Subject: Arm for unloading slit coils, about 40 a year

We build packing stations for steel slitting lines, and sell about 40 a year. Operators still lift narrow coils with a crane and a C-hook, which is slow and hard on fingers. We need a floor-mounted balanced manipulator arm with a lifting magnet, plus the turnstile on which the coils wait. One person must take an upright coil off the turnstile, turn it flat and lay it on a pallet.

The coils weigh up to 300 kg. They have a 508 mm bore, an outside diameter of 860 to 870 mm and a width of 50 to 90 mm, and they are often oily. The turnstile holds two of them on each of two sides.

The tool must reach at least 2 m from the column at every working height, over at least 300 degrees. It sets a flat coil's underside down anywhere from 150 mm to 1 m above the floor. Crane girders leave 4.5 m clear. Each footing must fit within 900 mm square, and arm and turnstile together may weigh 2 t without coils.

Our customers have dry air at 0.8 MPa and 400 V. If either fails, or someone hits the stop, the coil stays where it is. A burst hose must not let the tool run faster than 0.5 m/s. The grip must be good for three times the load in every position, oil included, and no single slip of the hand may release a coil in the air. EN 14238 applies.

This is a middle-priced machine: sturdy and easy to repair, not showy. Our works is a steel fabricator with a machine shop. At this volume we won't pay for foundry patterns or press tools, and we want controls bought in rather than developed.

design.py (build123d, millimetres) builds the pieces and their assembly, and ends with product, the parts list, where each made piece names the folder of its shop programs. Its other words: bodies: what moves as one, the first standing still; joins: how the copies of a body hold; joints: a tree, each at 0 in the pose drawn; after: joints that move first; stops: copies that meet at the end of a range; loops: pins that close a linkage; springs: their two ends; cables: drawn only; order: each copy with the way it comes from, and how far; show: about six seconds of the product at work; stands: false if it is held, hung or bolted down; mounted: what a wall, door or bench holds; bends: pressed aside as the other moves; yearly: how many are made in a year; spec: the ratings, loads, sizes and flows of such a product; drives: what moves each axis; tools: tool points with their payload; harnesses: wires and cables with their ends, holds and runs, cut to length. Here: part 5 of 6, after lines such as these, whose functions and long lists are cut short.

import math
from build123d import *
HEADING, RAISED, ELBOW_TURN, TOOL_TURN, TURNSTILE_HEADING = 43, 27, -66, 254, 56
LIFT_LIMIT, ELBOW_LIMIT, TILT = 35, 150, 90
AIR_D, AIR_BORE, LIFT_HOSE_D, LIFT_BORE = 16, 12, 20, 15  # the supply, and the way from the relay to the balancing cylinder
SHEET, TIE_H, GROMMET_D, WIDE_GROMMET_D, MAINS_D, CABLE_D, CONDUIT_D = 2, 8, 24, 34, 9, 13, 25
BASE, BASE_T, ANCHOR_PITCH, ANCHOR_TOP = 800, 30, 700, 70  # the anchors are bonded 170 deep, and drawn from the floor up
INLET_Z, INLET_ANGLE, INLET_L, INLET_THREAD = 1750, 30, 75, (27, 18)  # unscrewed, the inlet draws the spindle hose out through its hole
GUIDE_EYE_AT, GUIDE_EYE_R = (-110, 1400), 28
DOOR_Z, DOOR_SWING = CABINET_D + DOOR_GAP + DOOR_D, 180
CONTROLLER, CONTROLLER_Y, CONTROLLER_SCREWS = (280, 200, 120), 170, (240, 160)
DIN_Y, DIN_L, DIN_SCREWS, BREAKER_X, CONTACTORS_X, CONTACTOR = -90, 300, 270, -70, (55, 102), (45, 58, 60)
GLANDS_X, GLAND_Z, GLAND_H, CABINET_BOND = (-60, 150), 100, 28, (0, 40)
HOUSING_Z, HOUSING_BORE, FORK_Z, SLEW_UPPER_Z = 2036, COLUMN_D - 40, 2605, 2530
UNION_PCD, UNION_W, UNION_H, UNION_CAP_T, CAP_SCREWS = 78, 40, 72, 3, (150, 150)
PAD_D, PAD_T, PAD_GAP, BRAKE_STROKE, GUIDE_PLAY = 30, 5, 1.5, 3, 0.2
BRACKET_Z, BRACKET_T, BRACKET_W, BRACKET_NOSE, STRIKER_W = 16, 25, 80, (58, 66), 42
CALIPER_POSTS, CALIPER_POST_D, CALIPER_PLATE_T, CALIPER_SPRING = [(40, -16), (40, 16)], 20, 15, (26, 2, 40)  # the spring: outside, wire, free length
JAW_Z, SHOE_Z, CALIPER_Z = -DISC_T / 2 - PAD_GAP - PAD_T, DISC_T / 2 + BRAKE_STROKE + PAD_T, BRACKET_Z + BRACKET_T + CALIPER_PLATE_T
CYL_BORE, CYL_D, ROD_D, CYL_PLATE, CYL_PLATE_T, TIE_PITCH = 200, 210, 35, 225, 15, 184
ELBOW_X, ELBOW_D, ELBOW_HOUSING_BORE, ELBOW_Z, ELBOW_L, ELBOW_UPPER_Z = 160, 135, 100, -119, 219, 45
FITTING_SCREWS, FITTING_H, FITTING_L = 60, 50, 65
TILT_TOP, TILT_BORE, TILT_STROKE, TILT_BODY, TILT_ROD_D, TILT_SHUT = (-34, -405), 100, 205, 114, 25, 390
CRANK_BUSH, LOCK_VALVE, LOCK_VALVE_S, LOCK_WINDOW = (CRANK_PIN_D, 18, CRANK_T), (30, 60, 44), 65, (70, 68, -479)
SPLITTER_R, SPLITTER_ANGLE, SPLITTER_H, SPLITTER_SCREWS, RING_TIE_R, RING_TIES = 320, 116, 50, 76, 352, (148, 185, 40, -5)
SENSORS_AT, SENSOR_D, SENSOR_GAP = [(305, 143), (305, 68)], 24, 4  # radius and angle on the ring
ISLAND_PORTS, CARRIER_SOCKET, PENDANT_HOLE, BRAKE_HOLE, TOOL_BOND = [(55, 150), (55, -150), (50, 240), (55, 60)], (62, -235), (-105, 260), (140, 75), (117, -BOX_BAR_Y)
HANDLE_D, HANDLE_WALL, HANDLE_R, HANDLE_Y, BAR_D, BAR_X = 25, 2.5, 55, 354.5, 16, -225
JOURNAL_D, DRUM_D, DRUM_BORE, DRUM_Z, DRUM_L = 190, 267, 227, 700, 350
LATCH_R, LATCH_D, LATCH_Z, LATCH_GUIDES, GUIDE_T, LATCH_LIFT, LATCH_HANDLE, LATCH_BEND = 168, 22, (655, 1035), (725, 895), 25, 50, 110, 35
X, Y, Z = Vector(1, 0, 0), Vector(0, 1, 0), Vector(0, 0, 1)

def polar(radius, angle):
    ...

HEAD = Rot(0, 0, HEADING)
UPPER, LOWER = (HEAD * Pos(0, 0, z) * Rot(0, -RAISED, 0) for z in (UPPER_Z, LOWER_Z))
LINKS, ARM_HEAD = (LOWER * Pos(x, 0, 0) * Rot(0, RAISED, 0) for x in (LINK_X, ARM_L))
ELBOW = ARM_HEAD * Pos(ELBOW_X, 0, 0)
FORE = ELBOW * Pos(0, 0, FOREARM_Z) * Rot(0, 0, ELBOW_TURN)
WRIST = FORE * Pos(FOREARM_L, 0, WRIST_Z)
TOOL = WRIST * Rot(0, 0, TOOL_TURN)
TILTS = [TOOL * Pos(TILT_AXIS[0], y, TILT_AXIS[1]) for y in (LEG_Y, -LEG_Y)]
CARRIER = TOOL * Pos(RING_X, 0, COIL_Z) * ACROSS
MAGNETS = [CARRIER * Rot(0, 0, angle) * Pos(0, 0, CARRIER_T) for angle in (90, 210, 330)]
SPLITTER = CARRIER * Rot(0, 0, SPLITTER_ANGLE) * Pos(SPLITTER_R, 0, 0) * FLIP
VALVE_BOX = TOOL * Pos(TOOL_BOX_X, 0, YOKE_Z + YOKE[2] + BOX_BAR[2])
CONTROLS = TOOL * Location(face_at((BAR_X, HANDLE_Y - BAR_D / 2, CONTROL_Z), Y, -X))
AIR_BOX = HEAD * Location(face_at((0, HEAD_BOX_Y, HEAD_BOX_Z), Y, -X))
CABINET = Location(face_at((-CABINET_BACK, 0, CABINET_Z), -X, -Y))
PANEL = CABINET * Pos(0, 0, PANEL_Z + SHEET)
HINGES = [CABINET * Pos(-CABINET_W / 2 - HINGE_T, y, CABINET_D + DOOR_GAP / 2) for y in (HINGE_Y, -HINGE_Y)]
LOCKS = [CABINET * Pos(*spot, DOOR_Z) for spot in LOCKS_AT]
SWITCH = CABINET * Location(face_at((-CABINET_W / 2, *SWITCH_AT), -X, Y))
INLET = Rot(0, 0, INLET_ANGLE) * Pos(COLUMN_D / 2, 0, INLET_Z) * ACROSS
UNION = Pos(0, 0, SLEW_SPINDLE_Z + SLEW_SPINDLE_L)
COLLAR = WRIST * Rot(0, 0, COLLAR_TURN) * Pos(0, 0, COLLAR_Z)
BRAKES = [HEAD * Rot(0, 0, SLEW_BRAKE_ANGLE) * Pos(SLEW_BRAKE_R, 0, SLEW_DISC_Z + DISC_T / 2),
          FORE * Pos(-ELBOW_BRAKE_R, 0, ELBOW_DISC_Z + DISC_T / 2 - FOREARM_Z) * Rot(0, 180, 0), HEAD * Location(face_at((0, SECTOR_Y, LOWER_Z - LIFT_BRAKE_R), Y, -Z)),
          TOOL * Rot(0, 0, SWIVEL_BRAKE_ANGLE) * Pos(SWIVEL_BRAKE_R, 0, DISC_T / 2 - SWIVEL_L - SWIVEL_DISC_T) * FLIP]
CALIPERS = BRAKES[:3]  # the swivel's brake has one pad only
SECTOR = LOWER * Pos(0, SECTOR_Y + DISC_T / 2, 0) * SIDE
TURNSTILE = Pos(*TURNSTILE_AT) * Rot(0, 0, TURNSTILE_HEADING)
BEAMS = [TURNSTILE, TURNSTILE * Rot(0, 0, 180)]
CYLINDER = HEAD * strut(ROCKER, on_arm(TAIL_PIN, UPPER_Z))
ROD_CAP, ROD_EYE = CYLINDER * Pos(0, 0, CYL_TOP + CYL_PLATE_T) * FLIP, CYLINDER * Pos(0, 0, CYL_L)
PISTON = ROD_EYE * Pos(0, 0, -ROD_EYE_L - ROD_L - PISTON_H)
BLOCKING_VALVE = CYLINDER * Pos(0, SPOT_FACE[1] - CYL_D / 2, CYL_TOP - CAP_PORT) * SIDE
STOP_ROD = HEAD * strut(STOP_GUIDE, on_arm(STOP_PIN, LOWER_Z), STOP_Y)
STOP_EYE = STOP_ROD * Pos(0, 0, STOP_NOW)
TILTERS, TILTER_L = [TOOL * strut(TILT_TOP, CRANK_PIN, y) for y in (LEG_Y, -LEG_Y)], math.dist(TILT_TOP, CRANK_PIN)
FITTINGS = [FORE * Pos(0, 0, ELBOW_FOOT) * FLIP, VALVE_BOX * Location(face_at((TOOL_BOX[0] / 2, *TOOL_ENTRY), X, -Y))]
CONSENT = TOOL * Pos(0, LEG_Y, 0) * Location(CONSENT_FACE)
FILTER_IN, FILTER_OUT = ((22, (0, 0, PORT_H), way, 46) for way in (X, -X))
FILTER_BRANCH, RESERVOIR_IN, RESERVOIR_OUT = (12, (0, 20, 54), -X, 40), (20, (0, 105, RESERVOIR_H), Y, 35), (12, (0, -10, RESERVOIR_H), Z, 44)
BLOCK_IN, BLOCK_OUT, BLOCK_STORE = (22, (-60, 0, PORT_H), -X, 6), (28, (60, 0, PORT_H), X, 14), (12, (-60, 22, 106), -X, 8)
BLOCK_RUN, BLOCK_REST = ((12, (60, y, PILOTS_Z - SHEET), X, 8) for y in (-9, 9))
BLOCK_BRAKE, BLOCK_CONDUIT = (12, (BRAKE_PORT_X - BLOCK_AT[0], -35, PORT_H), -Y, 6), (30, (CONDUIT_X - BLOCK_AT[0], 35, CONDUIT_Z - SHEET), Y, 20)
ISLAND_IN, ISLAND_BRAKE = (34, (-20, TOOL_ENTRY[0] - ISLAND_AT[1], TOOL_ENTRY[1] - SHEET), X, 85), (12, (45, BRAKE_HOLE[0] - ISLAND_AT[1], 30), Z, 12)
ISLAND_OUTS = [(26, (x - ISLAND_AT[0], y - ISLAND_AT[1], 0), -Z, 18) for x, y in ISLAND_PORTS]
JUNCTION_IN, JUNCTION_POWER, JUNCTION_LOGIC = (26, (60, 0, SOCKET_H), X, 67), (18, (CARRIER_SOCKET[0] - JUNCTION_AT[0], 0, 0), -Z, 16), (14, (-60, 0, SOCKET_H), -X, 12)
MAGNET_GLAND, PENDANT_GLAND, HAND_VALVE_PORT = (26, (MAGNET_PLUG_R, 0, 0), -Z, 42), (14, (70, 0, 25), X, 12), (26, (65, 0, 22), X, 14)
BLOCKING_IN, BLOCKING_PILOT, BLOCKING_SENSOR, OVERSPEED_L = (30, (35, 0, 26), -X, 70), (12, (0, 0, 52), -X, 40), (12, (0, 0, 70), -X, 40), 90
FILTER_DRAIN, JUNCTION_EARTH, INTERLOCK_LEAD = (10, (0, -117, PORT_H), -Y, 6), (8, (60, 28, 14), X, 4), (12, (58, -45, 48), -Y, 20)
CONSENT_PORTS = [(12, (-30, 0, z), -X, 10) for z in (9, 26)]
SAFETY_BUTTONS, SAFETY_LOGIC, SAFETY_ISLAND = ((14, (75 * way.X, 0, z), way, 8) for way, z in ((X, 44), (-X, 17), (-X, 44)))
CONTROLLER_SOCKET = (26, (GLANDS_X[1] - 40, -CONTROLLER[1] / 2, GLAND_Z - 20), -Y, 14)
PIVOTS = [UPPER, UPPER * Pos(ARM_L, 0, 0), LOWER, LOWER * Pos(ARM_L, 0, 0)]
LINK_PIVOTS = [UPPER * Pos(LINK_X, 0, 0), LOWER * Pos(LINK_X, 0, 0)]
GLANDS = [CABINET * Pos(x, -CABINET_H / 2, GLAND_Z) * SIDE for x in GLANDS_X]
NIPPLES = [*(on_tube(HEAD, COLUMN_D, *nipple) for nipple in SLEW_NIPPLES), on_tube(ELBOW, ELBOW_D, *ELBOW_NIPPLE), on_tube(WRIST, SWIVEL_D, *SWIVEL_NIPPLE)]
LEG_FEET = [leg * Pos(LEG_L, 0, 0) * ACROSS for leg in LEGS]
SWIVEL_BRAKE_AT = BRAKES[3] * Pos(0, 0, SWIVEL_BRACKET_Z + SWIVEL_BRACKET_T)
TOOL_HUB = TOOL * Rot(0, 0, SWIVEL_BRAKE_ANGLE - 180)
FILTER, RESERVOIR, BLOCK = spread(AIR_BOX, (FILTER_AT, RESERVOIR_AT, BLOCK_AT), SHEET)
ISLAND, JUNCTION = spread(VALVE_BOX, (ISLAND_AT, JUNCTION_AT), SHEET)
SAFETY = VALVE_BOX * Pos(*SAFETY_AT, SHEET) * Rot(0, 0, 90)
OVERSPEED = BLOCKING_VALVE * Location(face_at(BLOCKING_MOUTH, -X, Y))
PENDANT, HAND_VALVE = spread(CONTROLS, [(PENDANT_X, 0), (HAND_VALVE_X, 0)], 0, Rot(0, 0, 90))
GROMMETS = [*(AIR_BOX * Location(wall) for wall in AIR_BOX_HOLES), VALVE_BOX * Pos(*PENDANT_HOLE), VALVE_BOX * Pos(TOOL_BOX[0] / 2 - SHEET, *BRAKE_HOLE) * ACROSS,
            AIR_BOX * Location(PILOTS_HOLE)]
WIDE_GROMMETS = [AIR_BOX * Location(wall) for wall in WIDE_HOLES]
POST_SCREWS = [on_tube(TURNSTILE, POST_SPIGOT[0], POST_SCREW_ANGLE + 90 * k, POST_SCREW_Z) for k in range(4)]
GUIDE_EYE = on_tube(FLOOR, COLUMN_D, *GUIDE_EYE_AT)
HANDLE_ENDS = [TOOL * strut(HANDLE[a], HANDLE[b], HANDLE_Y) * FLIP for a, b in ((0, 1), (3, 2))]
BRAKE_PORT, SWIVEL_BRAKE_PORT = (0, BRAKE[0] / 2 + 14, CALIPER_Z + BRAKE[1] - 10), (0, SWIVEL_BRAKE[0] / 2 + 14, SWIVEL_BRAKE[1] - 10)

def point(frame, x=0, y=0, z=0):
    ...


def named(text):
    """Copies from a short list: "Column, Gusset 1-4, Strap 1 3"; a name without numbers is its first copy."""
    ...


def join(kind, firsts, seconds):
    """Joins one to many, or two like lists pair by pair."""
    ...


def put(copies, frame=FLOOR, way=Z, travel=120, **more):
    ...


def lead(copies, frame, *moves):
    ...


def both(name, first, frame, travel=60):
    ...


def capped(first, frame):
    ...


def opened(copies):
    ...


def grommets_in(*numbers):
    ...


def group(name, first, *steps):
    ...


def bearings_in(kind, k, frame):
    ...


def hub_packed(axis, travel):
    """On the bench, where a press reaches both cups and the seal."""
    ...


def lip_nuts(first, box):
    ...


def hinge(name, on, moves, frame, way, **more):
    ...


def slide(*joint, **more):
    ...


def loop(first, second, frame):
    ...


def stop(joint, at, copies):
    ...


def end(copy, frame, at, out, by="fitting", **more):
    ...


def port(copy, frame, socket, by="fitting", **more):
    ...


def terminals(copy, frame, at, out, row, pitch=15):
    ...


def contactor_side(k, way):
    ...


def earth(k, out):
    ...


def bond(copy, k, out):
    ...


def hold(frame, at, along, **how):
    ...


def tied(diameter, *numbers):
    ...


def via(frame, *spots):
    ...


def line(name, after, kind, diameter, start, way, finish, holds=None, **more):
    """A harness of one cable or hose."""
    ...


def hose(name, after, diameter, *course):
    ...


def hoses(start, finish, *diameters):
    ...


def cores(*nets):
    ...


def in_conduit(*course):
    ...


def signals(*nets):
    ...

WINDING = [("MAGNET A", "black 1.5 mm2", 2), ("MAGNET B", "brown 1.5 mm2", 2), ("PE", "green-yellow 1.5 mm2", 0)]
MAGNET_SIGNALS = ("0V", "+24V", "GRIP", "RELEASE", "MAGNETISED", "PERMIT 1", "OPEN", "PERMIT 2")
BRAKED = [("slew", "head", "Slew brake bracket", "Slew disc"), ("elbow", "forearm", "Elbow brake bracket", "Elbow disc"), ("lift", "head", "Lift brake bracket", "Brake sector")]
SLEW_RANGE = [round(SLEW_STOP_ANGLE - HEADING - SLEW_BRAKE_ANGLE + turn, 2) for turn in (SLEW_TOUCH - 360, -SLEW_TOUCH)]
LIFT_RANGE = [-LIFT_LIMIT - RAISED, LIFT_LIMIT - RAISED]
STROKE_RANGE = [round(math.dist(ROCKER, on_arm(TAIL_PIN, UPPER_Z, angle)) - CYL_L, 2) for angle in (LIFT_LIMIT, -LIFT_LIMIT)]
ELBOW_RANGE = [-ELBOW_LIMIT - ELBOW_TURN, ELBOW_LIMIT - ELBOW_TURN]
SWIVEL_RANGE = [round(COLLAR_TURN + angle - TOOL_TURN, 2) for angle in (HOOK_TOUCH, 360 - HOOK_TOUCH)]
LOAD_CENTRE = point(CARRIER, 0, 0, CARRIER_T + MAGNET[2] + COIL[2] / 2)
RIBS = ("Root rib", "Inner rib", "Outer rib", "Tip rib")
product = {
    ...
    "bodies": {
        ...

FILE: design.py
        "forearm": named("Forearm, Forearm knee, Forearm drop, Heel plate, Drop plate, Drop tube, Wrist flange, Elbow spindle, Lower elbow cone, Upper elbow cone, Elbow locknut, Conduit elbow, "
                         "Conduit elbow screw 1 2, Elbow brake bracket, Caliper spring 3 4, Grease nipple 4, Swivel housing, "
                         "Wrist screw 1-6, Wrist nut 1-6, Swivel seal, Lower swivel cup, Upper swivel cup, Swivel disc, Swivel disc screw 1-4, Stop collar, Collar screw 1 2, Collar pin, Tie mount 12-21"),
        "yoke": named("Yoke beam, Tool hub, Swivel shaft, Lower swivel cone, Upper swivel cone, Swivel locknut, Hub bolt 1 2, Hub nut 1 2, Stop hook, Yoke leg 1 2, Leg foot 1 2, Leg cheek 1-4, "
                      "Tilt lug 1-4, Tilt pin 1 2, End washer 20-23, Pin screw 20-23, Lug pin 1 2, Keeper washer 1 2, Keeper screw 1 2, Leg cover 1 2, Leg cover side 1 2, Leg cover screw 1-12, Box bar 1 2, Valve box, Box screw 1-4, "
                      "Valve island, Junction box, Safety controller, Unit screw 7-12, Grommet 4 5, Valve box lid, Lid screw 5-8, Conduit elbow 2, Conduit elbow screw 3 4, Handle, Handle screw, Handle bar, "
                      "Control plate, Button station, Hand valve, Consent button, Control screw 1-6, Tool brake bracket, Swivel brake cylinder, Tool brake screw 1-4, Tie mount 22, Sheet nut 13-19 21-24, Tube plug 1 2, "
                      "Tilt stop 1-4, Tilt stop nut 1-4, Bond stud 2, Earth nut 17 18, Wall screw 1-4, Yoke bolt 1 2, Yoke screw 1 2, Bar screw, Handle grip, Shoe guide"),
        "carrier": named("Carrier ring, Coil prong, Crank 1 2, Crank bush 1 2, Tilt hub 1 2, Pivot bush 3-6, Magnet 1-3, Pole shoe 1-6, Magnet potting 1-3, Terminal cover 1-3, Magnet screw 1-12, "
                         "Coil sensor 1 2, Splitter, Splitter screw 1 2, Tie mount 23-26, Coil"),
        **{f"tilt cylinder {k}": named(f"Tilt cylinder {k}") for k in (1, 2)},
        **{f"tilt rod {k}": named(f"Tilt rod {k}, Crank pin {k}, Keeper washer {k + 2}, Keeper screw {k + 2}") for k in (1, 2)},
        **{f"{axis} caliper": named(f"Caliper plate {k}, Caliper post {2 * k - 1} {2 * k}, Caliper screw {2 * k - 1} {2 * k}, Caliper jaw {k}, Brake pad {k + 4}, Brake cylinder {k}, Brake screw {4 * k - 3}-{4 * k}")
           for k, (axis, *_) in enumerate(BRAKED, 1)},
        **{f"{axis} shoe": named(f"Brake rod {k}, Brake shoe {k}, Brake pad {k}") for k, (axis, *_) in enumerate(BRAKED, 1)},
        "swivel shoe": named("Swivel brake rod, Swivel shoe, Brake pad 4"),

        "turnstile": named("Drum, Drum bearing outer 1 2, Left beam side 1 2, Right beam side 1 2, Beam top 1 2, Beam bottom 1 2, Beam nose 1 2, Root rib 1-4, Inner rib 1-4, Outer rib 1-4, Tip rib 1-4, "
                           "Beam lip 1-4, Strip riser 1 2, Wear strip 1-4, Riser screw 1-12, Strip screw 1-12, Latch guide 1 2, Slit coil 1 2"),
        "latch": named("Latch bolt, Latch pin 1 2"),
        "door": named("Cabinet door, Door leaf 1 2, Hinge screw 5-8, Lock case 1 2, Door screw 1-4, Earth stud 6, Earth nut 6 12"),
        **{f"lock {k}": named(f"Lock cam {k}") for k in (1, 2)},
    },
    "joins": [  # welds are MAG, right through at the bevels and else fillets, and TIG on sheet; pin, keeper, disc, brake, wrist and magnet screws and the bumper nuts go in with thread locker
        *join("weld", "Base plate", "Column, Gusset 1-4"), *join("weld", "Column", "Gusset 1-4, Column flange"), *join("weld", "Strap 1 2", "Cabinet rail 1 2"),
        *join("weld", "Cabinet shell", "Cabinet roof, Cabinet floor"), *join("glue", "Cabinet shell", "Door gasket"), *join("snap", "DIN rail", "Breaker, Contactor 1 2"),
        *join("weld", "Hub flange", "Slew spindle"), *join("weld", "Head tube", "Fork plate, Foot plate, Rocker lug 1 2, Box saddle 1 2, Slew brake bracket"),
        *join("weld", "Foot plate", "Rocker lug 1 2"), *join("weld", "Fork plate", "Fork upright 1 2, Fork web, Stop lug 1 2"), *join("weld", "Fork web", "Fork upright 1 2"),
        *join("weld", "Upper arm", "Arm boss 1 2, Link boss, Near tail plate, Far tail plate"), *join("weld", "Arm boss", "Near tail plate, Far tail plate"),
        *join("weld", "Tail web", "Near tail plate, Far tail plate"), *join("weld", "Tail spacer", "Near tail plate, Far tail plate"),
        *join("weld", "Sector lug", "Lower arm, Arm boss 3"), *join("weld", "Lower arm", "Arm boss 3 4, Link boss 2, Stop pad"), *join("weld", "Stop pad", "Stop stud"),
        *join("weld", "Cylinder base", "Rocker eye"), *join("weld", "Elbow housing", "Head deck 1 2"), *join("weld", "Head web", "Head deck 1 2"),
        *join("weld", "Head cheek 1 2", "Head deck 1 2, Head web, Cheek rib, Head deck 1 2, Head web, Cheek rib 2"),
        *join("weld", "Forearm", "Elbow spindle, Heel plate, Forearm knee"), *join("weld", "Elbow brake bracket", "Forearm, Elbow spindle"),
        *join("weld", "Forearm drop", "Forearm knee, Drop plate"), *join("weld", "Drop tube", "Drop plate, Wrist flange"),
        *join("weld", "Yoke beam", "Tool hub, Yoke leg 1 2, Tilt lug 1-4, Box bar 1 2, Handle"), *join("weld", "Tool hub", "Stop hook, Tool brake bracket"),
        *join("weld", "Yoke leg 1 2", "Leg foot 1 2"), *join("weld", "Leg foot 1 2", "Leg cheek 1-4"), *join("weld", "Handle bar", "Handle, Control plate"),
        *join("weld", "Crank 1 2", "Tilt hub 1 2"), *join("weld", "Carrier ring", "Crank 1 2, Coil prong"), *join("weld", "Leg cover 1 2", "Leg cover side 1 2"),
        *join("weld", "Stand plate", "Post, Stand gusset 1-4"), *join("weld", "Post", "Stand gusset 1-4, Post cap"), *join("weld", "Journal", "Post cap, Index cross"),
        *join("weld", "Drum", "Left beam side 1 2, Right beam side 1 2, Beam top 1 2, Beam bottom 1 2, Latch guide 1 2"), *join("weld", "Left beam side, Right beam side", "Strip riser 1 2"),
        *(weld for side in ("Left", "Right") for wall in ("top", "bottom", "nose") for weld in join("weld", f"{side} beam side 1 2", f"Beam {wall} 1 2")),
        *(weld for rib in (*RIBS, "Beam lip") for weld in join("weld", "Left beam side 1 2, Right beam side 1 2", f"{rib} 1-4")),
        # wrapped bushes, spring pins, lip seals and clinch parts are drawn as fitted, without their oversize
        *join("press", "Slew spindle", "Slew disc pin 1-6"), *join("press", "Head tube", "Lower slew cup, Upper slew cup, Slew seal"),
        *join("press", "Elbow housing", "Lower elbow cup, Upper elbow cup, Elbow seal, Elbow top seal"),
        *join("press", "Swivel housing", "Lower swivel cup, Upper swivel cup, Swivel seal, Collar pin"), *join("press", "Tool brake bracket", "Shoe guide"),
        *join("press", "Arm boss 1-4", "Arm bearing outer 1-8"), *join("press", "Link boss 1 2", "Link bearing outer 1-4"), *join("press", "Rod cap", "Rod bush"),
        *join("press", "Rocker eye, Rod eye, Stop eye", "Pivot bush 1 2, Stop bush"), *join("press", "Tilt hub 1 2", "Pivot bush 3-6"), *join("press", "Drum", "Drum bearing outer 1 2"),
        *join("press", "Cabinet shell", "Sheet nut 1-6"), *join("press", "Mounting panel", "Sheet nut 7 8, Earth stud 1-4"), *join("press", "Air box", "Sheet nut 9-12 20"),
        *join("press", "Cabinet floor, Cabinet door, Cabinet floor", "Earth stud 5-7"), *join("press", "Crank 1 2", "Crank bush 1 2"), *join("press", "Grommet 3", "Drain cock"),
        *join("press", "Valve box", "Sheet nut 13-18 21-24"), *join("press", "Leg cover", "Sheet nut 19"), *join("press", "Handle", "Tube plug 1 2"), *join("glue", "Handle", "Handle grip"),
        *join("press", "Latch bolt", "Latch pin 1 2"), *join("glue", "Brake shoe 1-3, Swivel shoe, Caliper jaw 1-3", "Brake pad 1-7"), *join("glue", "Bumper post 1-3", "Bumper 1-3"), *join("clamp", "Swivel housing", "Stop collar"),
        *join("glue", "Piston rod, Stop rod", "Rod eye, Stop eye"), *join("glue", "End cap", "Piston buffer"),  # the eyes with high-strength thread locker
        *join("glue", "Magnet 1-3", "Magnet potting 1-3"), *join("glue", "Magnet 1-3", "Pole shoe 1-6"), *join("glue", "Magnet 1-3", "Terminal cover 1-3"),
        *join("magnet", "Coil", "Pole shoe 1-6"), *join("rests", "Slit coil 1 2", "Wear strip 1 2, Wear strip 1 2"),
    ],
    "joints": [  # slew and swivel end at stops just short of a full turn, as the magnet cable crosses them outside
        hinge("slew", "frame", "head", HEAD * Pos(0, 0, HOUSING_Z), Z, range=SLEW_RANGE, after={"lift": LIFT_RANGE[1], "elbow": -ELBOW_TURN}),
        hinge("lift", "head", "upper arm", UPPER, -Y, range=LIFT_RANGE, holds_by=named("Piston seal, Barrel")),  # held by the air that these shut in, not by their friction
        hinge("head pivot", "upper arm", "arm head", PIVOTS[1], -Y),
        hinge("lower pivot", "arm head", "lower arm", PIVOTS[3], -Y),
        hinge("link pivot", "upper arm", "tie links", LINK_PIVOTS[0], -Y),
        hinge("rocker", "head", "cylinder", CYLINDER, Y),
        slide("stroke", "cylinder", "piston", PISTON, Z, range=STROKE_RANGE),
        hinge("stop pivot", "head", "stop swivel", STOP_ROD, Y),
        slide("stop travel", "stop swivel", "stop rod", STOP_ROD, Z),
        # the last degrees of the fold need the loaded beam turned away, and the tool turned to clear the column
        hinge("elbow", "arm head", "forearm", ELBOW, Z, range=ELBOW_RANGE, after={"latch": LATCH_LIFT, "turnstile": 180, "swivel": 6}),
        hinge("swivel", "forearm", "yoke", WRIST, Z, range=SWIVEL_RANGE),
        hinge("tilt", "yoke", "carrier", TILTS[0], Y, range=[0, TILT]),
        *(hinge(f"tilt rocker {k}", "yoke", f"tilt cylinder {k}", frame, Y) for k, frame in enumerate(TILTERS, 1)),
        *(slide(f"tilt stroke {k}", f"tilt cylinder {k}", f"tilt rod {k}", frame, Z) for k, frame in enumerate(TILTERS, 1)),
        *(joint for (axis, link, *_), frame in zip(BRAKED, CALIPERS) for joint in (
            slide(f"{axis} float", link, f"{axis} caliper", frame, Z, range=[0, PAD_GAP]),
            slide(f"{axis} brake", f"{axis} caliper", f"{axis} shoe", frame, -Z, range=[0, PAD_GAP + BRAKE_STROKE], after={f"{axis} float": PAD_GAP}))),
        slide("swivel brake", "yoke", "swivel shoe", BRAKES[3], -Z, range=[0, BRAKE_STROKE]),
        hinge("turnstile", "frame", "turnstile", TURNSTILE * Pos(0, 0, DRUM_Z), Z, after={"latch": LATCH_LIFT}),
        slide("latch", "turnstile", "latch", TURNSTILE * Pos(0, -LATCH_R, LATCH_GUIDES[0]), Z, range=[0, LATCH_LIFT], holds_by="hand"),
        hinge("door", "frame", "door", HINGES[0], -Y, range=[0, DOOR_SWING], after={"lock 1": 90, "lock 2": 90}),
        *(hinge(f"lock {k}", "door", f"lock {k}", frame * Pos(0, 0, -15), Z, range=[0, 90], holds_by=named(f"Lock case {k}, Lock cam {k}")) for k, frame in enumerate(LOCKS, 1)),
    ],
    "loops": [loop("lower arm", "head", LOWER), loop("lower arm", "tie links", LINK_PIVOTS[1]), loop("piston", "upper arm", ROD_EYE), loop("stop rod", "lower arm", STOP_EYE),
              *(loop(f"tilt rod {k}", "carrier", frame * Pos(0, 0, TILTER_L)) for k, frame in enumerate(TILTERS, 1))],
    "stops": [*(stop("slew", at, "Slew brake bracket, Bumper") for at in SLEW_RANGE), *(stop("elbow", at, f"Elbow brake bracket, Bumper {k}") for k, at in enumerate(ELBOW_RANGE, 2)),
              *(stop("swivel", at, "Stop hook, Stop collar") for at in SWIVEL_RANGE),
              stop("lift", LIFT_RANGE[0], "Stop nut 2, Stop swivel"), stop("lift", LIFT_RANGE[0], "Lower arm, Fork web"),
              stop("lift", LIFT_RANGE[1], "Piston, Piston buffer"),  # the rod's lower nuts are run back; screwed up, they end the rise sooner
              stop("tilt", 0, "Crank, Tilt stop"), stop("tilt", TILT, "Crank, Tilt stop 2"), stop("swivel brake", BRAKE_STROKE, "Brake pad 4, Swivel disc"),
              *(entry for k, (axis, _, bracket, rotor) in enumerate(BRAKED, 1) for entry in (
                  stop(f"{axis} float", 0, f"Caliper plate {k}, {bracket}"), stop(f"{axis} float", PAD_GAP, f"Brake pad {k + 4}, {rotor}"),
                  stop(f"{axis} brake", PAD_GAP + BRAKE_STROKE, f"Brake pad {k}, {rotor}"))),
              stop("latch", 0, "Latch pin, Latch guide 2"), stop("latch", LATCH_LIFT, "Latch pin 2, Latch guide 2"),
              stop("door", DOOR_SWING, "Door leaf, Case leaf"), *(stop(f"lock {k}", at, f"Lock cam {k}, Lock case {k}") for k in (1, 2) for at in (0, 90))],
    "bends": [named("Bumper, Slew brake bracket"), named("Bumper 2, Elbow brake bracket"), named("Bumper 3, Elbow brake bracket")],
    "springs": [{"copy": f"Caliper spring-{2 * k + n}", "from": [f"{axis} caliper", point(CALIPERS[k], *post, JAW_Z)], "to": [link, point(CALIPERS[k], *post, BRACKET_Z)]}
                for k, (axis, link, *_) in enumerate(BRAKED) for n, post in enumerate(CALIPER_POSTS, 1)],
    "drives": [  # rated at 0.8 MPa, peak at 0.9 MPa; slew, elbow and swivel are moved by hand and held by the brakes
        # the blocking valve in the cylinder's port holds the load; the lift brake only parks the balanced arm
        {"joint": "stroke", "by": named("Barrel, Piston"), "rated": 23000, "peak": 26000, "speed": 110, "brake": True},
        # both tilt cylinders together on their 121 mm lever, with the coil upright, where it asks most: 1000 Nm; the check valves on their ports are the brake
        {"joint": "tilt", "by": named("Tilt cylinder, Tilt rod"), "rated": 1400, "peak": 1570, "speed": 20, "brake": True},
        *({"joint": f"{axis} brake", "by": named(f"Brake cylinder {k}, Brake rod {k}"), "rated": 3850, "peak": 4350, "speed": 20} for k, (axis, *_) in enumerate(BRAKED, 1)),
        {"joint": "swivel brake", "by": named("Swivel brake cylinder, Swivel brake rod"), "rated": 2300, "peak": 2600, "speed": 20},
    ],
    "tools": [{"on": "Carrier ring-1", "at": LOAD_CENTRE, "payload_kg": 300}],
    # Mains: 400 V between two phases, through the main switch and a C10 breaker with a 30 mA trip to the magnet controller.
    # Earth: cabinet, column, yoke with handle, and magnets are bonded on bare metal. Along the arms the cable's screen, earthed at both ends, lies round the live cores.
    # Magnet rail: pulses of 16 A for under a second, of either sign, to the three magnets in parallel; they hold without current.
    # 24 V, 0.9 A from the controller: the safety controller on the tool, and through it buttons, lamp, two coil sensors, two contactors and the island's four solenoids and three pressure switches.
    # Air, 0.8 MPa: lockable shut-off, rotary union, filter with check valve, relay, overspeed valve, blocking valve, rod side of the cylinder.
    # At full speed the supply loses 0.05 MPa, and the 15 mm way behind the relay adds 90 N at the handle.
    # Grip: MAGNETISED, with COIL from the first sensor and no GONE from the second, gives LOAD ON and lights the lamp. The load valve latches, and stays as it is without power.
    # LOAD OFF takes signals that are present: a release with RESTING, or GONE while the first sensor also sees no coil. A signal that is merely lost is a stop, with the load's pressure kept;
    # the coil is then set down with reset held in.
    # Balance: a relieving regulator, preset by key to the batch's coil, raises the load pilot by 40 kg a second, and makes up its leaks.
    # The set-down lever bleeds the pilot. It springs back unless air from the rest line holds its detent, and is then pulled back by hand to take up the next coil.
    # Runaway: after a burst hose or a wrong preset the overspeed valve shuts at 0.5 m/s of the tool, up or down, and opens again only when the pressures on its two sides match.
    # Release: the sensor on the blocking valve sends air down the rest line only once the cylinder's own pressure is down to the empty tool's, so that something else bears the coil.
    # Its pressure switch gives RESTING, and that behind the consent button CONSENT. With both and RELEASE CALL, the safety controller gives RELEASE, PERMIT 1 and PERMIT 2. Without air there is no release.
    # The two permits close two contactors in series before the power stage, for the length of one grip or release. They carry test pulses, and OPEN reports that both contactors have dropped:
    # no single core that breaks or touches another can switch the magnets, and such a fault is a stop.
    # The consent button, fed from the run line, also feeds the tilt lever. It stands over 260 mm from lever and release button, so both hands are off the handle's lower rail and the coil.
    # Stop: the mushroom's two pulsed channels end on the tool. Either of them, lost power or lost AIR drops RUN 1 and RUN 2 and bars the permits; either run valve vents the run line:
    # the blocking valve shuts, the tilt loses its air and stands on its check valves, and all four brakes set. Only the reset button at the handle starts it again, once the pilot has its pressure.
    # Brakes: the reservoir lies behind its own check valve and feeds nothing but the poppet brake valve, so no regulator bleeds it. With no supply at all, its 0.75 l leave 0.57 MPa in the brakes' 0.3 l.
    # The conduit takes supply (8), rest line (3) and brake line (6) to the island, and brings load pilot, run line and brakes-off pilot (4 each) back.
    # Hand valve hoses: supply, consent, tilt up, tilt down, brakes off, preset load, set down, rest. These and the conduit's end in multi-couplings, with a passage for each hose; every other hose has a port of its own.
    "harnesses": [
        {"name": "Mains", "after": "Strap nut-2",
         "ends": {"supply": {"by": "open", "at": [-440, 0, BASE_T + 8], "out": [1, 0, 0]}, "strip": hold(CABINET, (GLANDS_X[0], -300, GLAND_Z), Y, by="strip"),
                  "switch in": terminals("Main switch", SWITCH, (-22, 0, -38), -X, Z), "earth": earth(1, -Y)},
         "holds": {**tied(MAINS_D, 3), "gland": hold(GLANDS[0], (0, 0, GLAND_H / 2), Z, by="Mains gland-1")},
         "runs": [["supply", 636, [-260, 0, 60], [-130, 0, 230], "tie 3", 485, "gland", 64, "strip"], ["strip", 240, "switch in"], ["strip", 290, *via(CABINET, (-30, -215, 110), (20, -270, 90), (20, -280, 30)), "earth"]],
         "cables": [{"kind": "3x1.5 rubber cable 750 V", "d": MAINS_D, "from": "supply", "to": "strip", "cores": cores(("L1", "brown", 3), ("L2", "black", 3), ("PE", "green-yellow", 0))}],
         "wires": [["L1", "strip.1", "switch in.1", "1.5 mm2 brown", 3], ["L2", "strip.2", "switch in.2", "1.5 mm2 black", 3], ["PE", "strip.3", "earth.1", "1.5 mm2 green-yellow"]]},
        {"name": "Switch to breaker", "after": "Switch screw-1",
         "ends": {"switch": terminals("Main switch", SWITCH, (22, 0, -38), X, Z), "breaker": terminals("Breaker", PANEL, (BREAKER_X, DIN_Y + 42, 28), Y, X)},
         "runs": [["switch", 270, *via(CABINET, (-150, 10, 85)), "breaker"]],
         "wires": [["L1 switched", "switch.1", "breaker.1", "1.5 mm2 brown", 3], ["L2 switched", "switch.2", "breaker.2", "1.5 mm2 black", 3]]},
        {"name": "Breaker to controller", "after": "Earth nut-2",
         "ends": {"breaker": terminals("Breaker", PANEL, (BREAKER_X, DIN_Y - 42, 28), -Y, -X), "controller": terminals("Magnet controller", PANEL, (0, CONTROLLER_Y - CONTROLLER[1] / 2, 28), -Y, X),
                  "earth": earth(2, Y)},
         "runs": [["breaker", 320, *via(PANEL, (-40, -175, 28), (-10, -110, 28)), "controller"], ["earth", 290, *via(PANEL, (15, -140, 22), (10, -80, 24)), "controller"]],
         "wires": [["L1 fused", "breaker.1", "controller.1", "1.5 mm2 brown", 3], ["L2 fused", "breaker.2", "controller.2", "1.5 mm2 black", 3], ["PE", "earth.1", "controller.3", "1.5 mm2 green-yellow"]]},
        *({"name": f"Contactor {k}", "after": "Contactor-1",
           "ends": {"controller": terminals("Magnet controller", PANEL, (x, CONTROLLER_Y - CONTROLLER[1] / 2, 28), -Y, X, 8.5), "contactor": contactor_side(k, Y)}, "runs": [["controller", 125, "contactor"]],
           "wires": [[net, f"controller.{pin}", f"contactor.{pin}", size, amps] for pin, (net, size, amps) in enumerate((
               (f"L1 {side}", "1.5 mm2 brown", 3), (f"L2 {side}", "1.5 mm2 black", 3), (mirror, "0.75 mm2 red", 0.1), (f"PERMIT {k}", "0.75 mm2 grey", 0.2), ("0V", "0.75 mm2 blue", 0.2)), 1)]}
          for k, (x, side, mirror) in enumerate(zip(CONTACTORS_X, ("fused", "permitted"), ("+24V", "OPEN")), 1)),
        {"name": "Contactor links", "after": "Contactor-1", "ends": {"first": contactor_side(1, -Y), "second": contactor_side(2, -Y)}, "runs": [["first", 95, "second"]],
         "wires": [["L1 link", "first.1", "second.1", "1.5 mm2 brown", 3], ["L2 link", "first.2", "second.2", "1.5 mm2 black", 3], ["MIRROR", "first.3", "second.3", "0.75 mm2 red", 0.1]]},
        *({"name": f"{name} earth", "after": "Strap nut-2", "ends": {"panel": start, "far": finish}, "runs": [["panel", length, *via(CABINET, *way), "far"]],
           "wires": [["PE", "panel.1", "far.1", "4 mm2 green-yellow"]]}
          for name, start, length, way, finish in (("Case", earth(4, -Y), 265, [(165, -290, 25), (225, -335, 70)], earth(5, Y)),
                                                   ("Door", earth(3, Y), 480, [(-150, -170, 50), (-165, -125, 130), (-185, -170, 215)], earth(6, -Y)))),
        {"name": "Column earth", "after": "Earth nut-15", "ends": {"cabinet": bond("Earth stud 7", 0, -Y), "column": bond("Bond stud", 1, -X)}, "runs": [["cabinet", 115, "column"]],
         "wires": [["PE", "cabinet.1", "column.1", "4 mm2 green-yellow"]]},
        {"name": "Tool earth", "after": "Earth nut-17", "ends": {"box": port("Junction box", JUNCTION, JUNCTION_EARTH, "lead"), "yoke": bond("Bond stud 2", 2, -Y)}, "runs": [["box", 115, "yoke"]],
         "wires": [["PE", "box.1", "yoke.1", "2.5 mm2 green-yellow"]]},
        {"name": "Magnet cable and air supply", "after": "Tie mount-22",
         "ends": {"controller": port("Magnet controller", PANEL * Pos(0, CONTROLLER_Y, 0), CONTROLLER_SOCKET, "M23 12", fitted_in_place=True),
                  "tool": port("Junction box", JUNCTION, JUNCTION_IN, "M23 12"),
                  "air": {"by": "open", "at": [-440, -290, BASE_T + 8], "out": [1, 0, 0]}, "inlet": end("Air inlet", INLET, (0, 0, INLET_L), Z)},
         "holds": {"gland": hold(GLANDS[1], (0, 0, GLAND_H / 2), Z, by="Cable gland-1"), **tied(CABLE_D, 1, 2, 4, 5, *range(9, 18))},
         "runs": [["air", 795, [-200, -280, 40], [0, -190, 138], "tie 2", 400, "tie 1"], ["tie 1", 1045, [110, -60, 1200], [185, 45, 1450], [210, 115, 1680], "inlet"],
                  ["controller", 362, "gland", 705, [-235, -155, 690], [-105, -150, 580], [20, -125, 680], "tie 1"],
                  ["tie 1", 1710, [0, -190, 1080], point(GUIDE_EYE, z=8 + GUIDE_EYE_R), [-95, -150, 1650], [-250, -170, 1810], [-295, -150, 1970], "tie 4", 405, *via(HEAD, (-220, 150, 2300)), "tie 5",
                   1100, *via(HEAD, (-330, 180, 2650), (-430, 170, 2790), (-290, 140, 2930), (-130, 40, 2900)), "tie 9", 480, "tie 10", 320, "tie 11",
                   1140, *via(ARM_HEAD, (-130, 0, -230), (-60, -20, -380)), *via(FORE, (-110, 10, -320), (10, 60, -320), (30, 70, -160)), "tie 12",
                   300, "tie 13", 310, "tie 14", 268, "tie 15", 208, "tie 16", 418, "tie 17",
                   960, *via(TOOL, (20, -140, -60), (170, -190, -230), (260, -230, -310), (120, -250, -310)), "tool"]],
         "cables": [{"kind": "11x0.5 screened hybrid robot cable 750 V", "d": CABLE_D, "from": "controller", "to": "tool",
                     "cores": cores(*WINDING, *signals(*MAGNET_SIGNALS))},
                    *hoses("air", "inlet", AIR_D)]},
        line("Carrier cable", "Tie mount-22", "6x0.5 hybrid robot cable 750 V", 9, port("Junction box", JUNCTION, JUNCTION_POWER, "M12 power 6"),
             [420, *via(TOOL, (-230, -170, -490), (-190, -70, -430)), "tie 22", 720, *via(TOOL, (110, -10, -470), (40, 60, -620), (-70, -30, -680), (10, -135, -650))],
             end("Splitter", SPLITTER, (0, 0, SPLITTER_H), Z, "M12 power 6"), tied(9, 22), cores=cores(*WINDING, *signals("+24V", "COIL", "GONE"))),
        *(line(f"Sensor lead {k}", "Tie mount-23", "2x0.25 cable", 4, end("Splitter", SPLITTER, (-16, 35 * side, SPLITTER_H - 8), Y * side, "M8 3"), [length],
               end(f"Coil sensor {k}", CARRIER, polar(*SENSORS_AT[k - 1]), -Z, "lead"), cores=cores(*signals("+24V", net))) for k, side, length, net in ((1, -1, 105, "COIL"), (2, 1, 230, "GONE"))),
        *(line(f"Magnet lead {k}", "Tie mount-23", "3x1.5 cable 750 V", 8, end("Splitter", SPLITTER, (x, 35 * side, 24), Y * side, "M12 power 3"), way,
               port(f"Magnet {k}", MAGNETS[k - 1], MAGNET_GLAND, "lead"), tied(8, *ties), cores=cores(*WINDING))
          for k, x, side, ties, way in ((1, 16, 1, (), [205, *via(CARRIER, (0, 375, -75))]), (2, 16, -1, (23, 24), [113, "tie 23", 227, "tie 24", 230, *via(CARRIER, (-365, -160, -65))]),
                                        (3, -16, 1, (25, 26), [366, *via(CARRIER, (100, 320, -24)), "tie 25", 276, "tie 26", 230, *via(CARRIER, (365, -160, -65))]))),
        line("Button cable", "Control screw-1", "9x0.25 cable", 7, port("Safety controller", SAFETY, SAFETY_BUTTONS, "M12 12", keyed="code 1"),
             [445, *via(VALVE_BOX, (-103, 215, 48), (*PENDANT_HOLE, 0)), "tie", 174], port("Button station", PENDANT, PENDANT_GLAND, "lead"),
             {"tie": hold(TOOL, (BAR_X - BAR_D / 2 - 3.5, HANDLE_Y, -560), Z, tie="Handle bar-1")},
             cores=cores(*signals("0V", "TEST 1", "STOP 1", "TEST 2", "STOP 2", "RESET", "GRIP CALL", "RELEASE CALL", "LAMP"))),
        line("Logic lead", "Unit screw-7", "10x0.25 cable", 7, port("Safety controller", SAFETY, SAFETY_LOGIC, "M12 12", keyed="code 2"), [145, *via(VALVE_BOX, (-125, -205, 30))],
             port("Junction box", JUNCTION, JUNCTION_LOGIC, "M12 12", keyed="code 2"), cores=cores(*signals(*MAGNET_SIGNALS, "COIL", "GONE"))),
        line("Interlock lead", "Unit screw-7", "9x0.25 cable", 7, port("Safety controller", SAFETY, SAFETY_ISLAND, "M12 12", keyed="code 3"), [315, *via(VALVE_BOX, (-60, -165, 48), (25, -160, 48), (58, -105, 50))],
             port("Valve island", ISLAND, INTERLOCK_LEAD, "lead"), cores=cores(*signals("0V", "RUN 1", "LOAD ON", "RUN 2", "TEST 2", "AIR", "RESTING", "CONSENT", "LOAD OFF"))),
        # a loop hangs in the column, so that either end is joined outside: to the union above the fork plate, and to the inlet in front of its hole
        hose("Spindle hose", "Air inlet-1", AIR_D, end("Air inlet", INLET, (0, 0, -INLET_THREAD[1]), -Z),
             [1400, *via(Rot(0, 0, INLET_ANGLE), (0, -5, 1748), (-68, -15, 1670), (-5, 5, 1570), (58, 35, 1650), (30, 35, 1750), (0, 0, 1870))], end("Union stem", UNION, (0, 0, -25), -Z)),
        hose("Union hose", "Union cap screw-1", AIR_D, end("Union body", UNION * HEAD, (-UNION_W / 2, 0, UNION_H), -X),
             [450, *via(HEAD, (-125, 45, 2660), (-138, 140, 2610)), point(GROMMETS[0])], port("Filter regulator", FILTER, FILTER_IN)),
        hose("Filter hose", "Unit screw-1", AIR_D, port("Filter regulator", FILTER, FILTER_OUT), [316, *via(AIR_BOX, (-85, 60, 62), (-85, -70, 62))], port("Balance valve block", BLOCK, BLOCK_IN)),
        hose("Reservoir hose", "Unit screw-1", 6, port("Filter regulator", FILTER, FILTER_BRANCH), [165, *via(AIR_BOX, (-105, 155, 52))], port("Reservoir", RESERVOIR, RESERVOIR_IN)),
        hose("Brake feed hose", "Unit screw-1", 6, port("Reservoir", RESERVOIR, RESERVOIR_OUT), [165, *via(AIR_BOX, (-110, -55, 130))], port("Balance valve block", BLOCK, BLOCK_STORE)),
        hose("Drain hose", "Drain cock-1", 6, port("Filter regulator", FILTER, FILTER_DRAIN), [220], end("Drain cock", GROMMETS[2], (0, 0, 14), Z)),
        {"name": "Cylinder hoses", "after": "Pin screw-16",
         "ends": {"block": port("Balance valve block", BLOCK, BLOCK_OUT), "valve": end("Overspeed valve", OVERSPEED, (0, 0, OVERSPEED_L), Z),
                  "run": port("Balance valve block", BLOCK, BLOCK_RUN), "pilot": port("Blocking valve", BLOCKING_VALVE, BLOCKING_PILOT),
                  "rest": port("Balance valve block", BLOCK, BLOCK_REST), "sensor": port("Blocking valve", BLOCKING_VALVE, BLOCKING_SENSOR)},
         "holds": {"tie": hold(CYLINDER, (-TIE_PITCH / 2, TIE_PITCH / 2 + 19, 420), Z, tie="Tie rod-2")},
         "runs": [["block", 490, point(WIDE_GROMMETS[1]), *via(HEAD, (-290, 150, 2330)), "tie", 500, *via(HEAD, (-455, 70, 2720), (-525, -50, 2800)), "valve"],
                  *([start, 505, point(GROMMETS[5], y), *via(HEAD, (-285, 175, 2330)), "tie", 615, *via(HEAD, (-420, 90, 2760), (-495, -90 - y, 2850)), finish]
                    for start, y, finish in (("run", -3, "pilot"), ("rest", 3, "sensor")))],
         "cables": [*hoses("block", "valve", LIFT_HOSE_D), *hoses("run", "pilot", 4), *hoses("rest", "sensor", 4)]},
        hose("Slew brake hose", "Saddle screw-1", 6, port("Balance valve block", BLOCK, BLOCK_BRAKE),
             [480, point(GROMMETS[1]), *via(HEAD, (30, 135, 2090), (115, 20, 2105), (105, -130, 2125))], end("Brake cylinder", BRAKES[0], BRAKE_PORT, Y)),
        {"name": "Arm conduit", "after": "Tie mount-22",
         "ends": {"block": port("Balance valve block", BLOCK, BLOCK_CONDUIT), "elbow brake": end("Brake cylinder 2", BRAKES[1], BRAKE_PORT, Y),
                  "lift brake": end("Brake cylinder 3", BRAKES[2], BRAKE_PORT, Y), "island": port("Valve island", ISLAND, ISLAND_IN)},
         "holds": {**tied(CONDUIT_D, 27, 6, 7, 8, *range(18, 22)), "spindle": hold(FITTINGS[0], (0, 0, -80), Z),
                   **{f"elbow {k}": hold(place, (FITTING_L - 10, 0, FITTING_H), X, by=f"Conduit elbow-{k}") for k, place in enumerate(FITTINGS, 1)}},
         "runs": [in_conduit("block", 354, point(WIDE_GROMMETS[0]), "tie 27", 980, *via(HEAD, (-165, 200, 2800), (-150, 90, 2990), (-20, 10, 3140)), "tie 6", 380, "tie 7", 220, "tie 8",
                             850, *via(ARM_HEAD, (40, 0, 215), (140, 0, 175), (ELBOW_X, 0, 90)), "spindle"), ["spindle", 165, point(FITTINGS[0]), "elbow 1"],
                  in_conduit("elbow 1", 689, "tie 18", 265, "tie 19", 204, "tie 20", 418, "tie 21", 1160, *via(TOOL, (70, -130, -60), (220, -150, -230), (330, -80, -310), (220, 20, -315), (20, 90, -300)), "elbow 2"),
                  ["elbow 2", 170, "island"], ["elbow 1", 410, *via(FORE, (115, 45, -110), (30, 100, -70), (-90, 105, -15)), "elbow brake"], ["tie 27", 330, *via(HEAD, (-135, 190, 2720), (-130, 110, 2775)), "lift brake"]],
         "cables": [*hoses("block", "island", 8, 3, 4, 4, 4, 6), *hoses("island", "elbow brake", 4), *hoses("block", "lift brake", 4)]},
        {"name": "Hand valve hoses", "after": "Control screw-1",
         "ends": {"island": port("Valve island", ISLAND, ISLAND_OUTS[2]), "valve": port("Hand valve", HAND_VALVE, HAND_VALVE_PORT)},
         "holds": {"tie": hold(TOOL, (BAR_X + (BAR_D + CONDUIT_D) / 2, HANDLE_Y, -610), Z, tie="Handle bar-1")},
         "runs": [in_conduit("island", 284, "tie", 126, "valve")], "cables": hoses("island", "valve", *[4] * 8)},
        *(hose(f"Consent hose {name}", "Leg cover screw-7", 4, port("Valve island", ISLAND * Pos(x, 0, 0), ISLAND_OUTS[3]), [330], port("Consent button", CONSENT, socket))
          for name, x, socket in zip(("in", "out"), (6, -6), CONSENT_PORTS)),
        *(hose(f"Tilt hose {k}{letter}", "Leg cover screw-7", 6, port("Valve island", ISLAND * Pos(0, 6 * side, 0), ISLAND_OUTS[k - 1]),
               [222], end(f"Tilt cylinder {k}", TILTERS[k - 1], (TILT_BODY / 2 + LOCK_VALVE[0], 12 * side, LOCK_VALVE_S), X))
          for k, hand in ((1, 1), (2, -1)) for letter, side in zip("AB", (hand, -hand))),
        hose("Swivel brake hose", "Box screw-1", 6, port("Valve island", ISLAND, ISLAND_BRAKE),
             [410, point(GROMMETS[4]), *via(TOOL, (-20, 165, -250), (45, 170, -245), (55, 128, -255))], end("Swivel brake cylinder", SWIVEL_BRAKE_AT, SWIVEL_BRAKE_PORT, Y)),
    ],
    "order": [
        group("column", "Base plate", put("Column"), put("Gusset 1-4", travel=1900), put("Column flange")),
        group("hub", "Slew spindle", put("Hub flange", travel=800)),
        group("housing", "Head tube", put("Fork plate"), put("Foot plate", HEAD, -X), *both("Rocker lug", 1, HEAD, 150), put("Box saddle 1 2", HEAD, Y), put("Slew brake bracket", BRAKES[0], X),
              put("Stop lug", HEAD, X), put("Stop lug 2", HEAD, X), put("Fork upright 1 2"), put("Fork web", travel=700)),
        group("upper weldment", "Upper arm", put("Arm boss", UPPER, -X), put("Arm boss 2", UPPER, X), put("Link boss", UPPER, Y, 260), put("Near tail plate", UPPER, -Y), put("Far tail plate", UPPER, Y),
              put("Tail web, Tail spacer", UPPER, Z, 200)),
        group("lower weldment", "Lower arm", put("Arm boss 3", LOWER, -X), put("Arm boss 4", LOWER, X), put("Link boss 2", LOWER, Y, 260), put("Stop pad", LOWER, -Y), put("Stop stud", LOWER, -Y),
              put("Sector lug", LOWER, -Z)),
        group("head weldment", "Elbow housing", put("Head deck", travel=200), put("Head deck 2"), put("Head web", HEAD, X), *both("Head cheek", 1, HEAD), *both("Cheek rib", 1, HEAD)),
        group("forearm weldment", "Forearm", put("Elbow spindle", travel=200), put("Heel plate", FORE, -X), put("Elbow brake bracket", FORE, -X), put("Forearm knee", FORE, X),
              put("Forearm drop", way=-Z), put("Drop plate", way=-Z), put("Drop tube", way=-Z), put("Wrist flange", way=-Z)),
        group("cylinder foot", "Cylinder base", put("Rocker eye", CYLINDER, -Z)),
        group("yoke weldment", "Yoke beam", put("Tool hub"), put("Stop hook", TOOL, X), put("Tool brake bracket", BRAKES[3], X), put("Box bar 1 2"), put("Tilt lug 1 3", way=-Z), put("Tilt lug 2 4", way=-Z),
              put("Yoke leg 1 2", way=-Z), put("Leg foot 1 2", way=-Z), put("Leg cheek 1-4", way=-Z), put("Handle", TOOL, Y), put("Handle bar", TOOL, Y), put("Control plate", TOOL, -Y)),
        group("carrier weldment", "Carrier ring", put("Coil prong", TOOL, -X, 200), put("Crank 1 2", TOOL, -X), put("Tilt hub 1 2", TOOL, Y)),
        *(group(f"leg housing {k}", f"Leg cover {k}", put(f"Leg cover side {k}", TOOL, -Y)) for k in (1, 2)),
        group("cabinet case", "Cabinet shell", put("Cabinet roof"), put("Cabinet floor", way=-Z)),
        *(group(f"hanger {k}", f"Cabinet rail {k}", put(f"Strap {k}", way=X)) for k in (1, 2)),
        group("journal", "Post cap", put("Journal"), put("Index cross", travel=500)),
        group("stand", "Stand plate", put("Post"), put("Stand gusset 1-4", travel=700), put("@journal"), *(put(f"Post screw {k}", place) for k, place in enumerate(POST_SCREWS, 1))),

        group("beams", "Drum", put("Latch guide 1 2", TURNSTILE, -Y),
              *(step for k, beam in enumerate(BEAMS, 1) for step in (
                  put(f"Beam top {k}", beam, X), put(f"Beam bottom {k}", beam, X), put(f"Left beam side {k}", beam, Y), put(f"Right beam side {k}", beam, -Y), put(f"Beam nose {k}", beam, X),
                  put(", ".join(f"{rib} {k}" for rib in RIBS), beam, Y), put(", ".join(f"{rib} {k + 2}" for rib in RIBS), beam, -Y),
                  put(f"Beam lip {k}", beam, Y), put(f"Beam lip {k + 2}", beam, -Y))),
              put("Strip riser 1 2")),

        *(group(f"jaw {k}", f"Caliper jaw {k}", put(f"Brake pad {k + 4}", brake)) for k, brake in enumerate(CALIPERS, 1)),
        *(group(f"thruster {k}", f"Brake cylinder {k}, Brake rod {k}", put(f"Brake shoe {k}", brake, -Z), put(f"Brake pad {k}", brake, -Z)) for k, brake in enumerate(CALIPERS, 1)),
        group("panel", "Mounting panel", put("Sheet nut 7 8, Earth stud 1-4", PANEL, -Z), put("Magnet controller", PANEL), put("Controller screw 1-4", PANEL, -Z), put("DIN rail", PANEL), put("DIN rail screw 1 2", PANEL),
              put("Breaker, Contactor 1 2", PANEL), put("Earth nut 1-4", PANEL), put("Earth nut 8", PANEL)),
        group("door", "Cabinet door", put("Earth stud 6", CABINET), put("Earth nut 6", CABINET, -Z), put("Earth nut 12", CABINET, -Z),
              *(put(f"Door leaf {k}, Case leaf {k}", CABINET, -X) for k in (1, 2)), lead("Hinge screw 5-8", CABINET, X * 20, Z * -60),
              *(put(f"Lock case {k}, Lock cam {k}", CABINET, -Z) for k in (1, 2)), put("Door screw 1-4", CABINET)),
        group("cabinet", "@cabinet case", lead("Sheet nut 1-6", CABINET, X * 60, Z * 150), put("Earth stud 5", way=-Z), lead("Earth nut 5", CABINET, Y * 30, X * -30, Z * 150),
              lead("Earth stud 7", CABINET, Y * 30, Z * 250), put("Earth nut 13", way=-Z),
              put("@hanger 1", way=X), put("@hanger 2", way=X), put("Rail bolt 1-4", way=X), put("Rail nut 1-4", CABINET, travel=260), put("@panel", CABINET, travel=260),
              put("Rail nut 5-8", CABINET, travel=260), put("Main switch", SWITCH), put("Switch screw 1 2", SWITCH), put("Mains gland, Cable gland", way=-Z), lead("Gland nut 1 2", CABINET, Y * 30, Z * 200),
              put("Door gasket", CABINET)),
        group("air box", "Air box", *lip_nuts(9, AIR_BOX), lead("Sheet nut 20", AIR_BOX, X * -50, Z * 150),
              lead("Reservoir", AIR_BOX, Z * 5, X * 40, Z * 200), put("Filter regulator, Balance valve block", AIR_BOX, travel=200), put("Unit screw 1-6", AIR_BOX, -Z),
              *grommets_in(1, 2, 3, 6), put("Drain cock", GROMMETS[2], -Z), put("Conduit grommet", AIR_BOX, Y), put("Conduit grommet 2", AIR_BOX, X)),
        group("head", "@housing", *hub_packed("slew", 850), put("Grease nipple", NIPPLES[0]), put("Grease nipple 2", NIPPLES[1]), put("@air box", AIR_BOX), put("Saddle screw 1-4", AIR_BOX, travel=200)),
        group("upper arm", "@upper weldment", *bearings_in("Arm", 1, UPPER), *bearings_in("Arm", 2, UPPER), *bearings_in("Link", 1, UPPER), put("Tie mount 6-8", UPPER, -Z)),
        group("lower arm", "@lower weldment", *bearings_in("Arm", 3, LOWER), *bearings_in("Arm", 4, LOWER), *bearings_in("Link", 2, LOWER),
              put("Brake sector", LOWER, -Z), put("Sector screw 1-3", SECTOR)),
        group("elbow disc", "Elbow disc", put("Bumper post 2 3", way=-Z), put("Bumper nut 2 3"), put("Bumper 2 3", way=-Z)),
        group("arm head", "@head weldment", *hub_packed("elbow", 400), put("@elbow disc", way=-Z), put("Elbow disc screw 1-8", way=-Z), put("Grease nipple 3", NIPPLES[2], travel=200)),
        group("piston", "Piston", opened("Guide band, Piston seal"), put("Neck seal", CYLINDER), put("Piston rod", CYLINDER), put("Piston nut", CYLINDER, -Z)),
        group("end cap", "End cap", opened("Cap seal"), put("Piston buffer", CYLINDER), put("Silencer", CYLINDER, -Y)),
        group("rod cap", "Rod cap", put("Rod bush", CYLINDER, -Z), opened("Cap seal 2, Rod seal, Rod wiper"), put("Blocking valve", CYLINDER, -Y), put("Overspeed valve", OVERSPEED)),
        group("cylinder", "@cylinder foot", put("Pivot bush", CYLINDER, Y, 160), put("@end cap", CYLINDER), put("Barrel", CYLINDER), put("@piston", CYLINDER, travel=650), put("@rod cap", CYLINDER, travel=250),
              put("Cylinder top", CYLINDER, travel=200), put("Tie rod 1-4", CYLINDER, travel=800), put("Tie rod nut 1-4", CYLINDER, -Z), put("Tie rod nut 5-8", CYLINDER), put("Rod eye", CYLINDER),
              put("Pivot bush 2", CYLINDER, Y, 160)),
        group("forearm", "@forearm weldment", put("Conduit elbow", way=-Z), put("Conduit elbow screw 1 2", way=-Z)),
        group("swivel", "Swivel housing", *hub_packed("swivel", 120), put("Swivel shaft", way=-Z, travel=200), put("Upper swivel cone"), put("Swivel locknut"),
              put("Stop collar", way=-Z, travel=260), put("Collar pin", COLLAR, Y), put("Collar screw 1 2", COLLAR, -Y), put("Swivel disc", way=-Z, travel=200), put("Swivel disc screw 1-4", way=-Z, travel=200),
              put("Grease nipple 4", NIPPLES[3])),
        group("carrier", "@carrier weldment", put("Pivot bush 3 5", TOOL, -Y), put("Pivot bush 4 6, Crank bush 1 2", TOOL, Y),
              *(put(f"Magnet {k}, Pole shoe {2 * k - 1} {2 * k}, Magnet potting {k}, Terminal cover {k}", CARRIER, way, 160) for k, way in enumerate((Y, Z, Z), 1)), put("Coil sensor 1 2", CARRIER),
              put("Magnet screw 1-12", CARRIER, -Z, 200), put("Splitter", CARRIER, -Z, 200), put("Splitter screw 1 2", CARRIER, -Z, 200), put("Tie mount 23-26", CARRIER, -Z, 200)),
        group("valve box", "Valve box", *lip_nuts(13, VALVE_BOX), *grommets_in(4), lead("Grommet 5, Sheet nut 17 18 21-23", VALVE_BOX, X * -60, Z * 120), lead("Sheet nut 24", VALVE_BOX, Y * -30, Z * 60),
              put("Valve island, Safety controller"), lead("Junction box", VALVE_BOX, Z * 20, X * -40, Z * 120), put("Unit screw 7-12", way=-Z), put("Wall screw 1-3", TOOL, X), put("Wall screw 4", TOOL, Y),
              put("Conduit elbow 2", TOOL, X), put("Conduit elbow screw 3 4", TOOL, X)),
        group("handle housing", "@leg housing 1", lead("Sheet nut 19", TOOL, Y * -20, Z * -60), put("Consent button", CONSENT), put("Control screw 5 6", CONSENT, -Z, 260)),
        group("tool", "@yoke weldment", *(put(f"Tube plug {k}", place) for k, place in enumerate(HANDLE_ENDS, 1)), opened("Handle grip"), put("Bar screw", TOOL, Y),
              put("Shoe guide"), put("Yoke bolt 1 2, Yoke screw"), lead("Yoke screw 2", TOOL, Z * 30, X * 200),
              put("Tilt stop 1-4", LEG_FEET[0]), lead("Tilt stop nut 1 3", LEG_FEET[0], Z * -30, Y * 100), lead("Tilt stop nut 2 4", LEG_FEET[0], Z * -30, Y * -100),
              put("@carrier", TOOL, X, 400), put("Tilt pin", TOOL, Y, 160), put("Tilt pin 2", TOOL, -Y, 160), *capped(20, TOOL), *capped(22, TOOL),
              *(put(f"Tilt cylinder {k}, Tilt rod {k}", TOOL, -X, 600) for k in (1, 2)), put("Lug pin 1 2, Crank pin 1 2", TOOL, Y), put("Keeper washer 1-4", TOOL, -X, 400),
              lead("Keeper screw 1-4", TOOL, Y * -20, X * -400),
              lead("Swivel brake cylinder, Swivel brake rod", BRAKES[3], Z * 50, X * 400), put("Tool brake screw 1-4"), put("Swivel shoe"), put("Brake pad 4"),
              put("@swivel", travel=200), put("Hub bolt 1 2", TOOL_HUB, Y, 450), put("Hub nut 1 2", TOOL_HUB, -Y, 450), put("@valve box", TOOL, -X, 500), put("Box screw 1-4", travel=400),
              put("Bond stud 2"), put("Earth nut 17"), put("Earth nut 18"),
              put("@handle housing", TOOL, -X, 600), put("@leg housing 2", TOOL, -X, 600), put("Button station, Hand valve", CONTROLS), put("Control screw 1-4", CONTROLS, -Z),
              put("Leg cover screw 1-6", TOOL, -Y, 30), put("Leg cover screw 7-12, Handle screw", TOOL, Y, 40)),

        {"put": ["@column"]}, put("Anchor 1-4"), put("Anchor washer 1-4"), put("Anchor nut 1-4"), put("Air inlet", INLET), put("Cable eye", GUIDE_EYE),
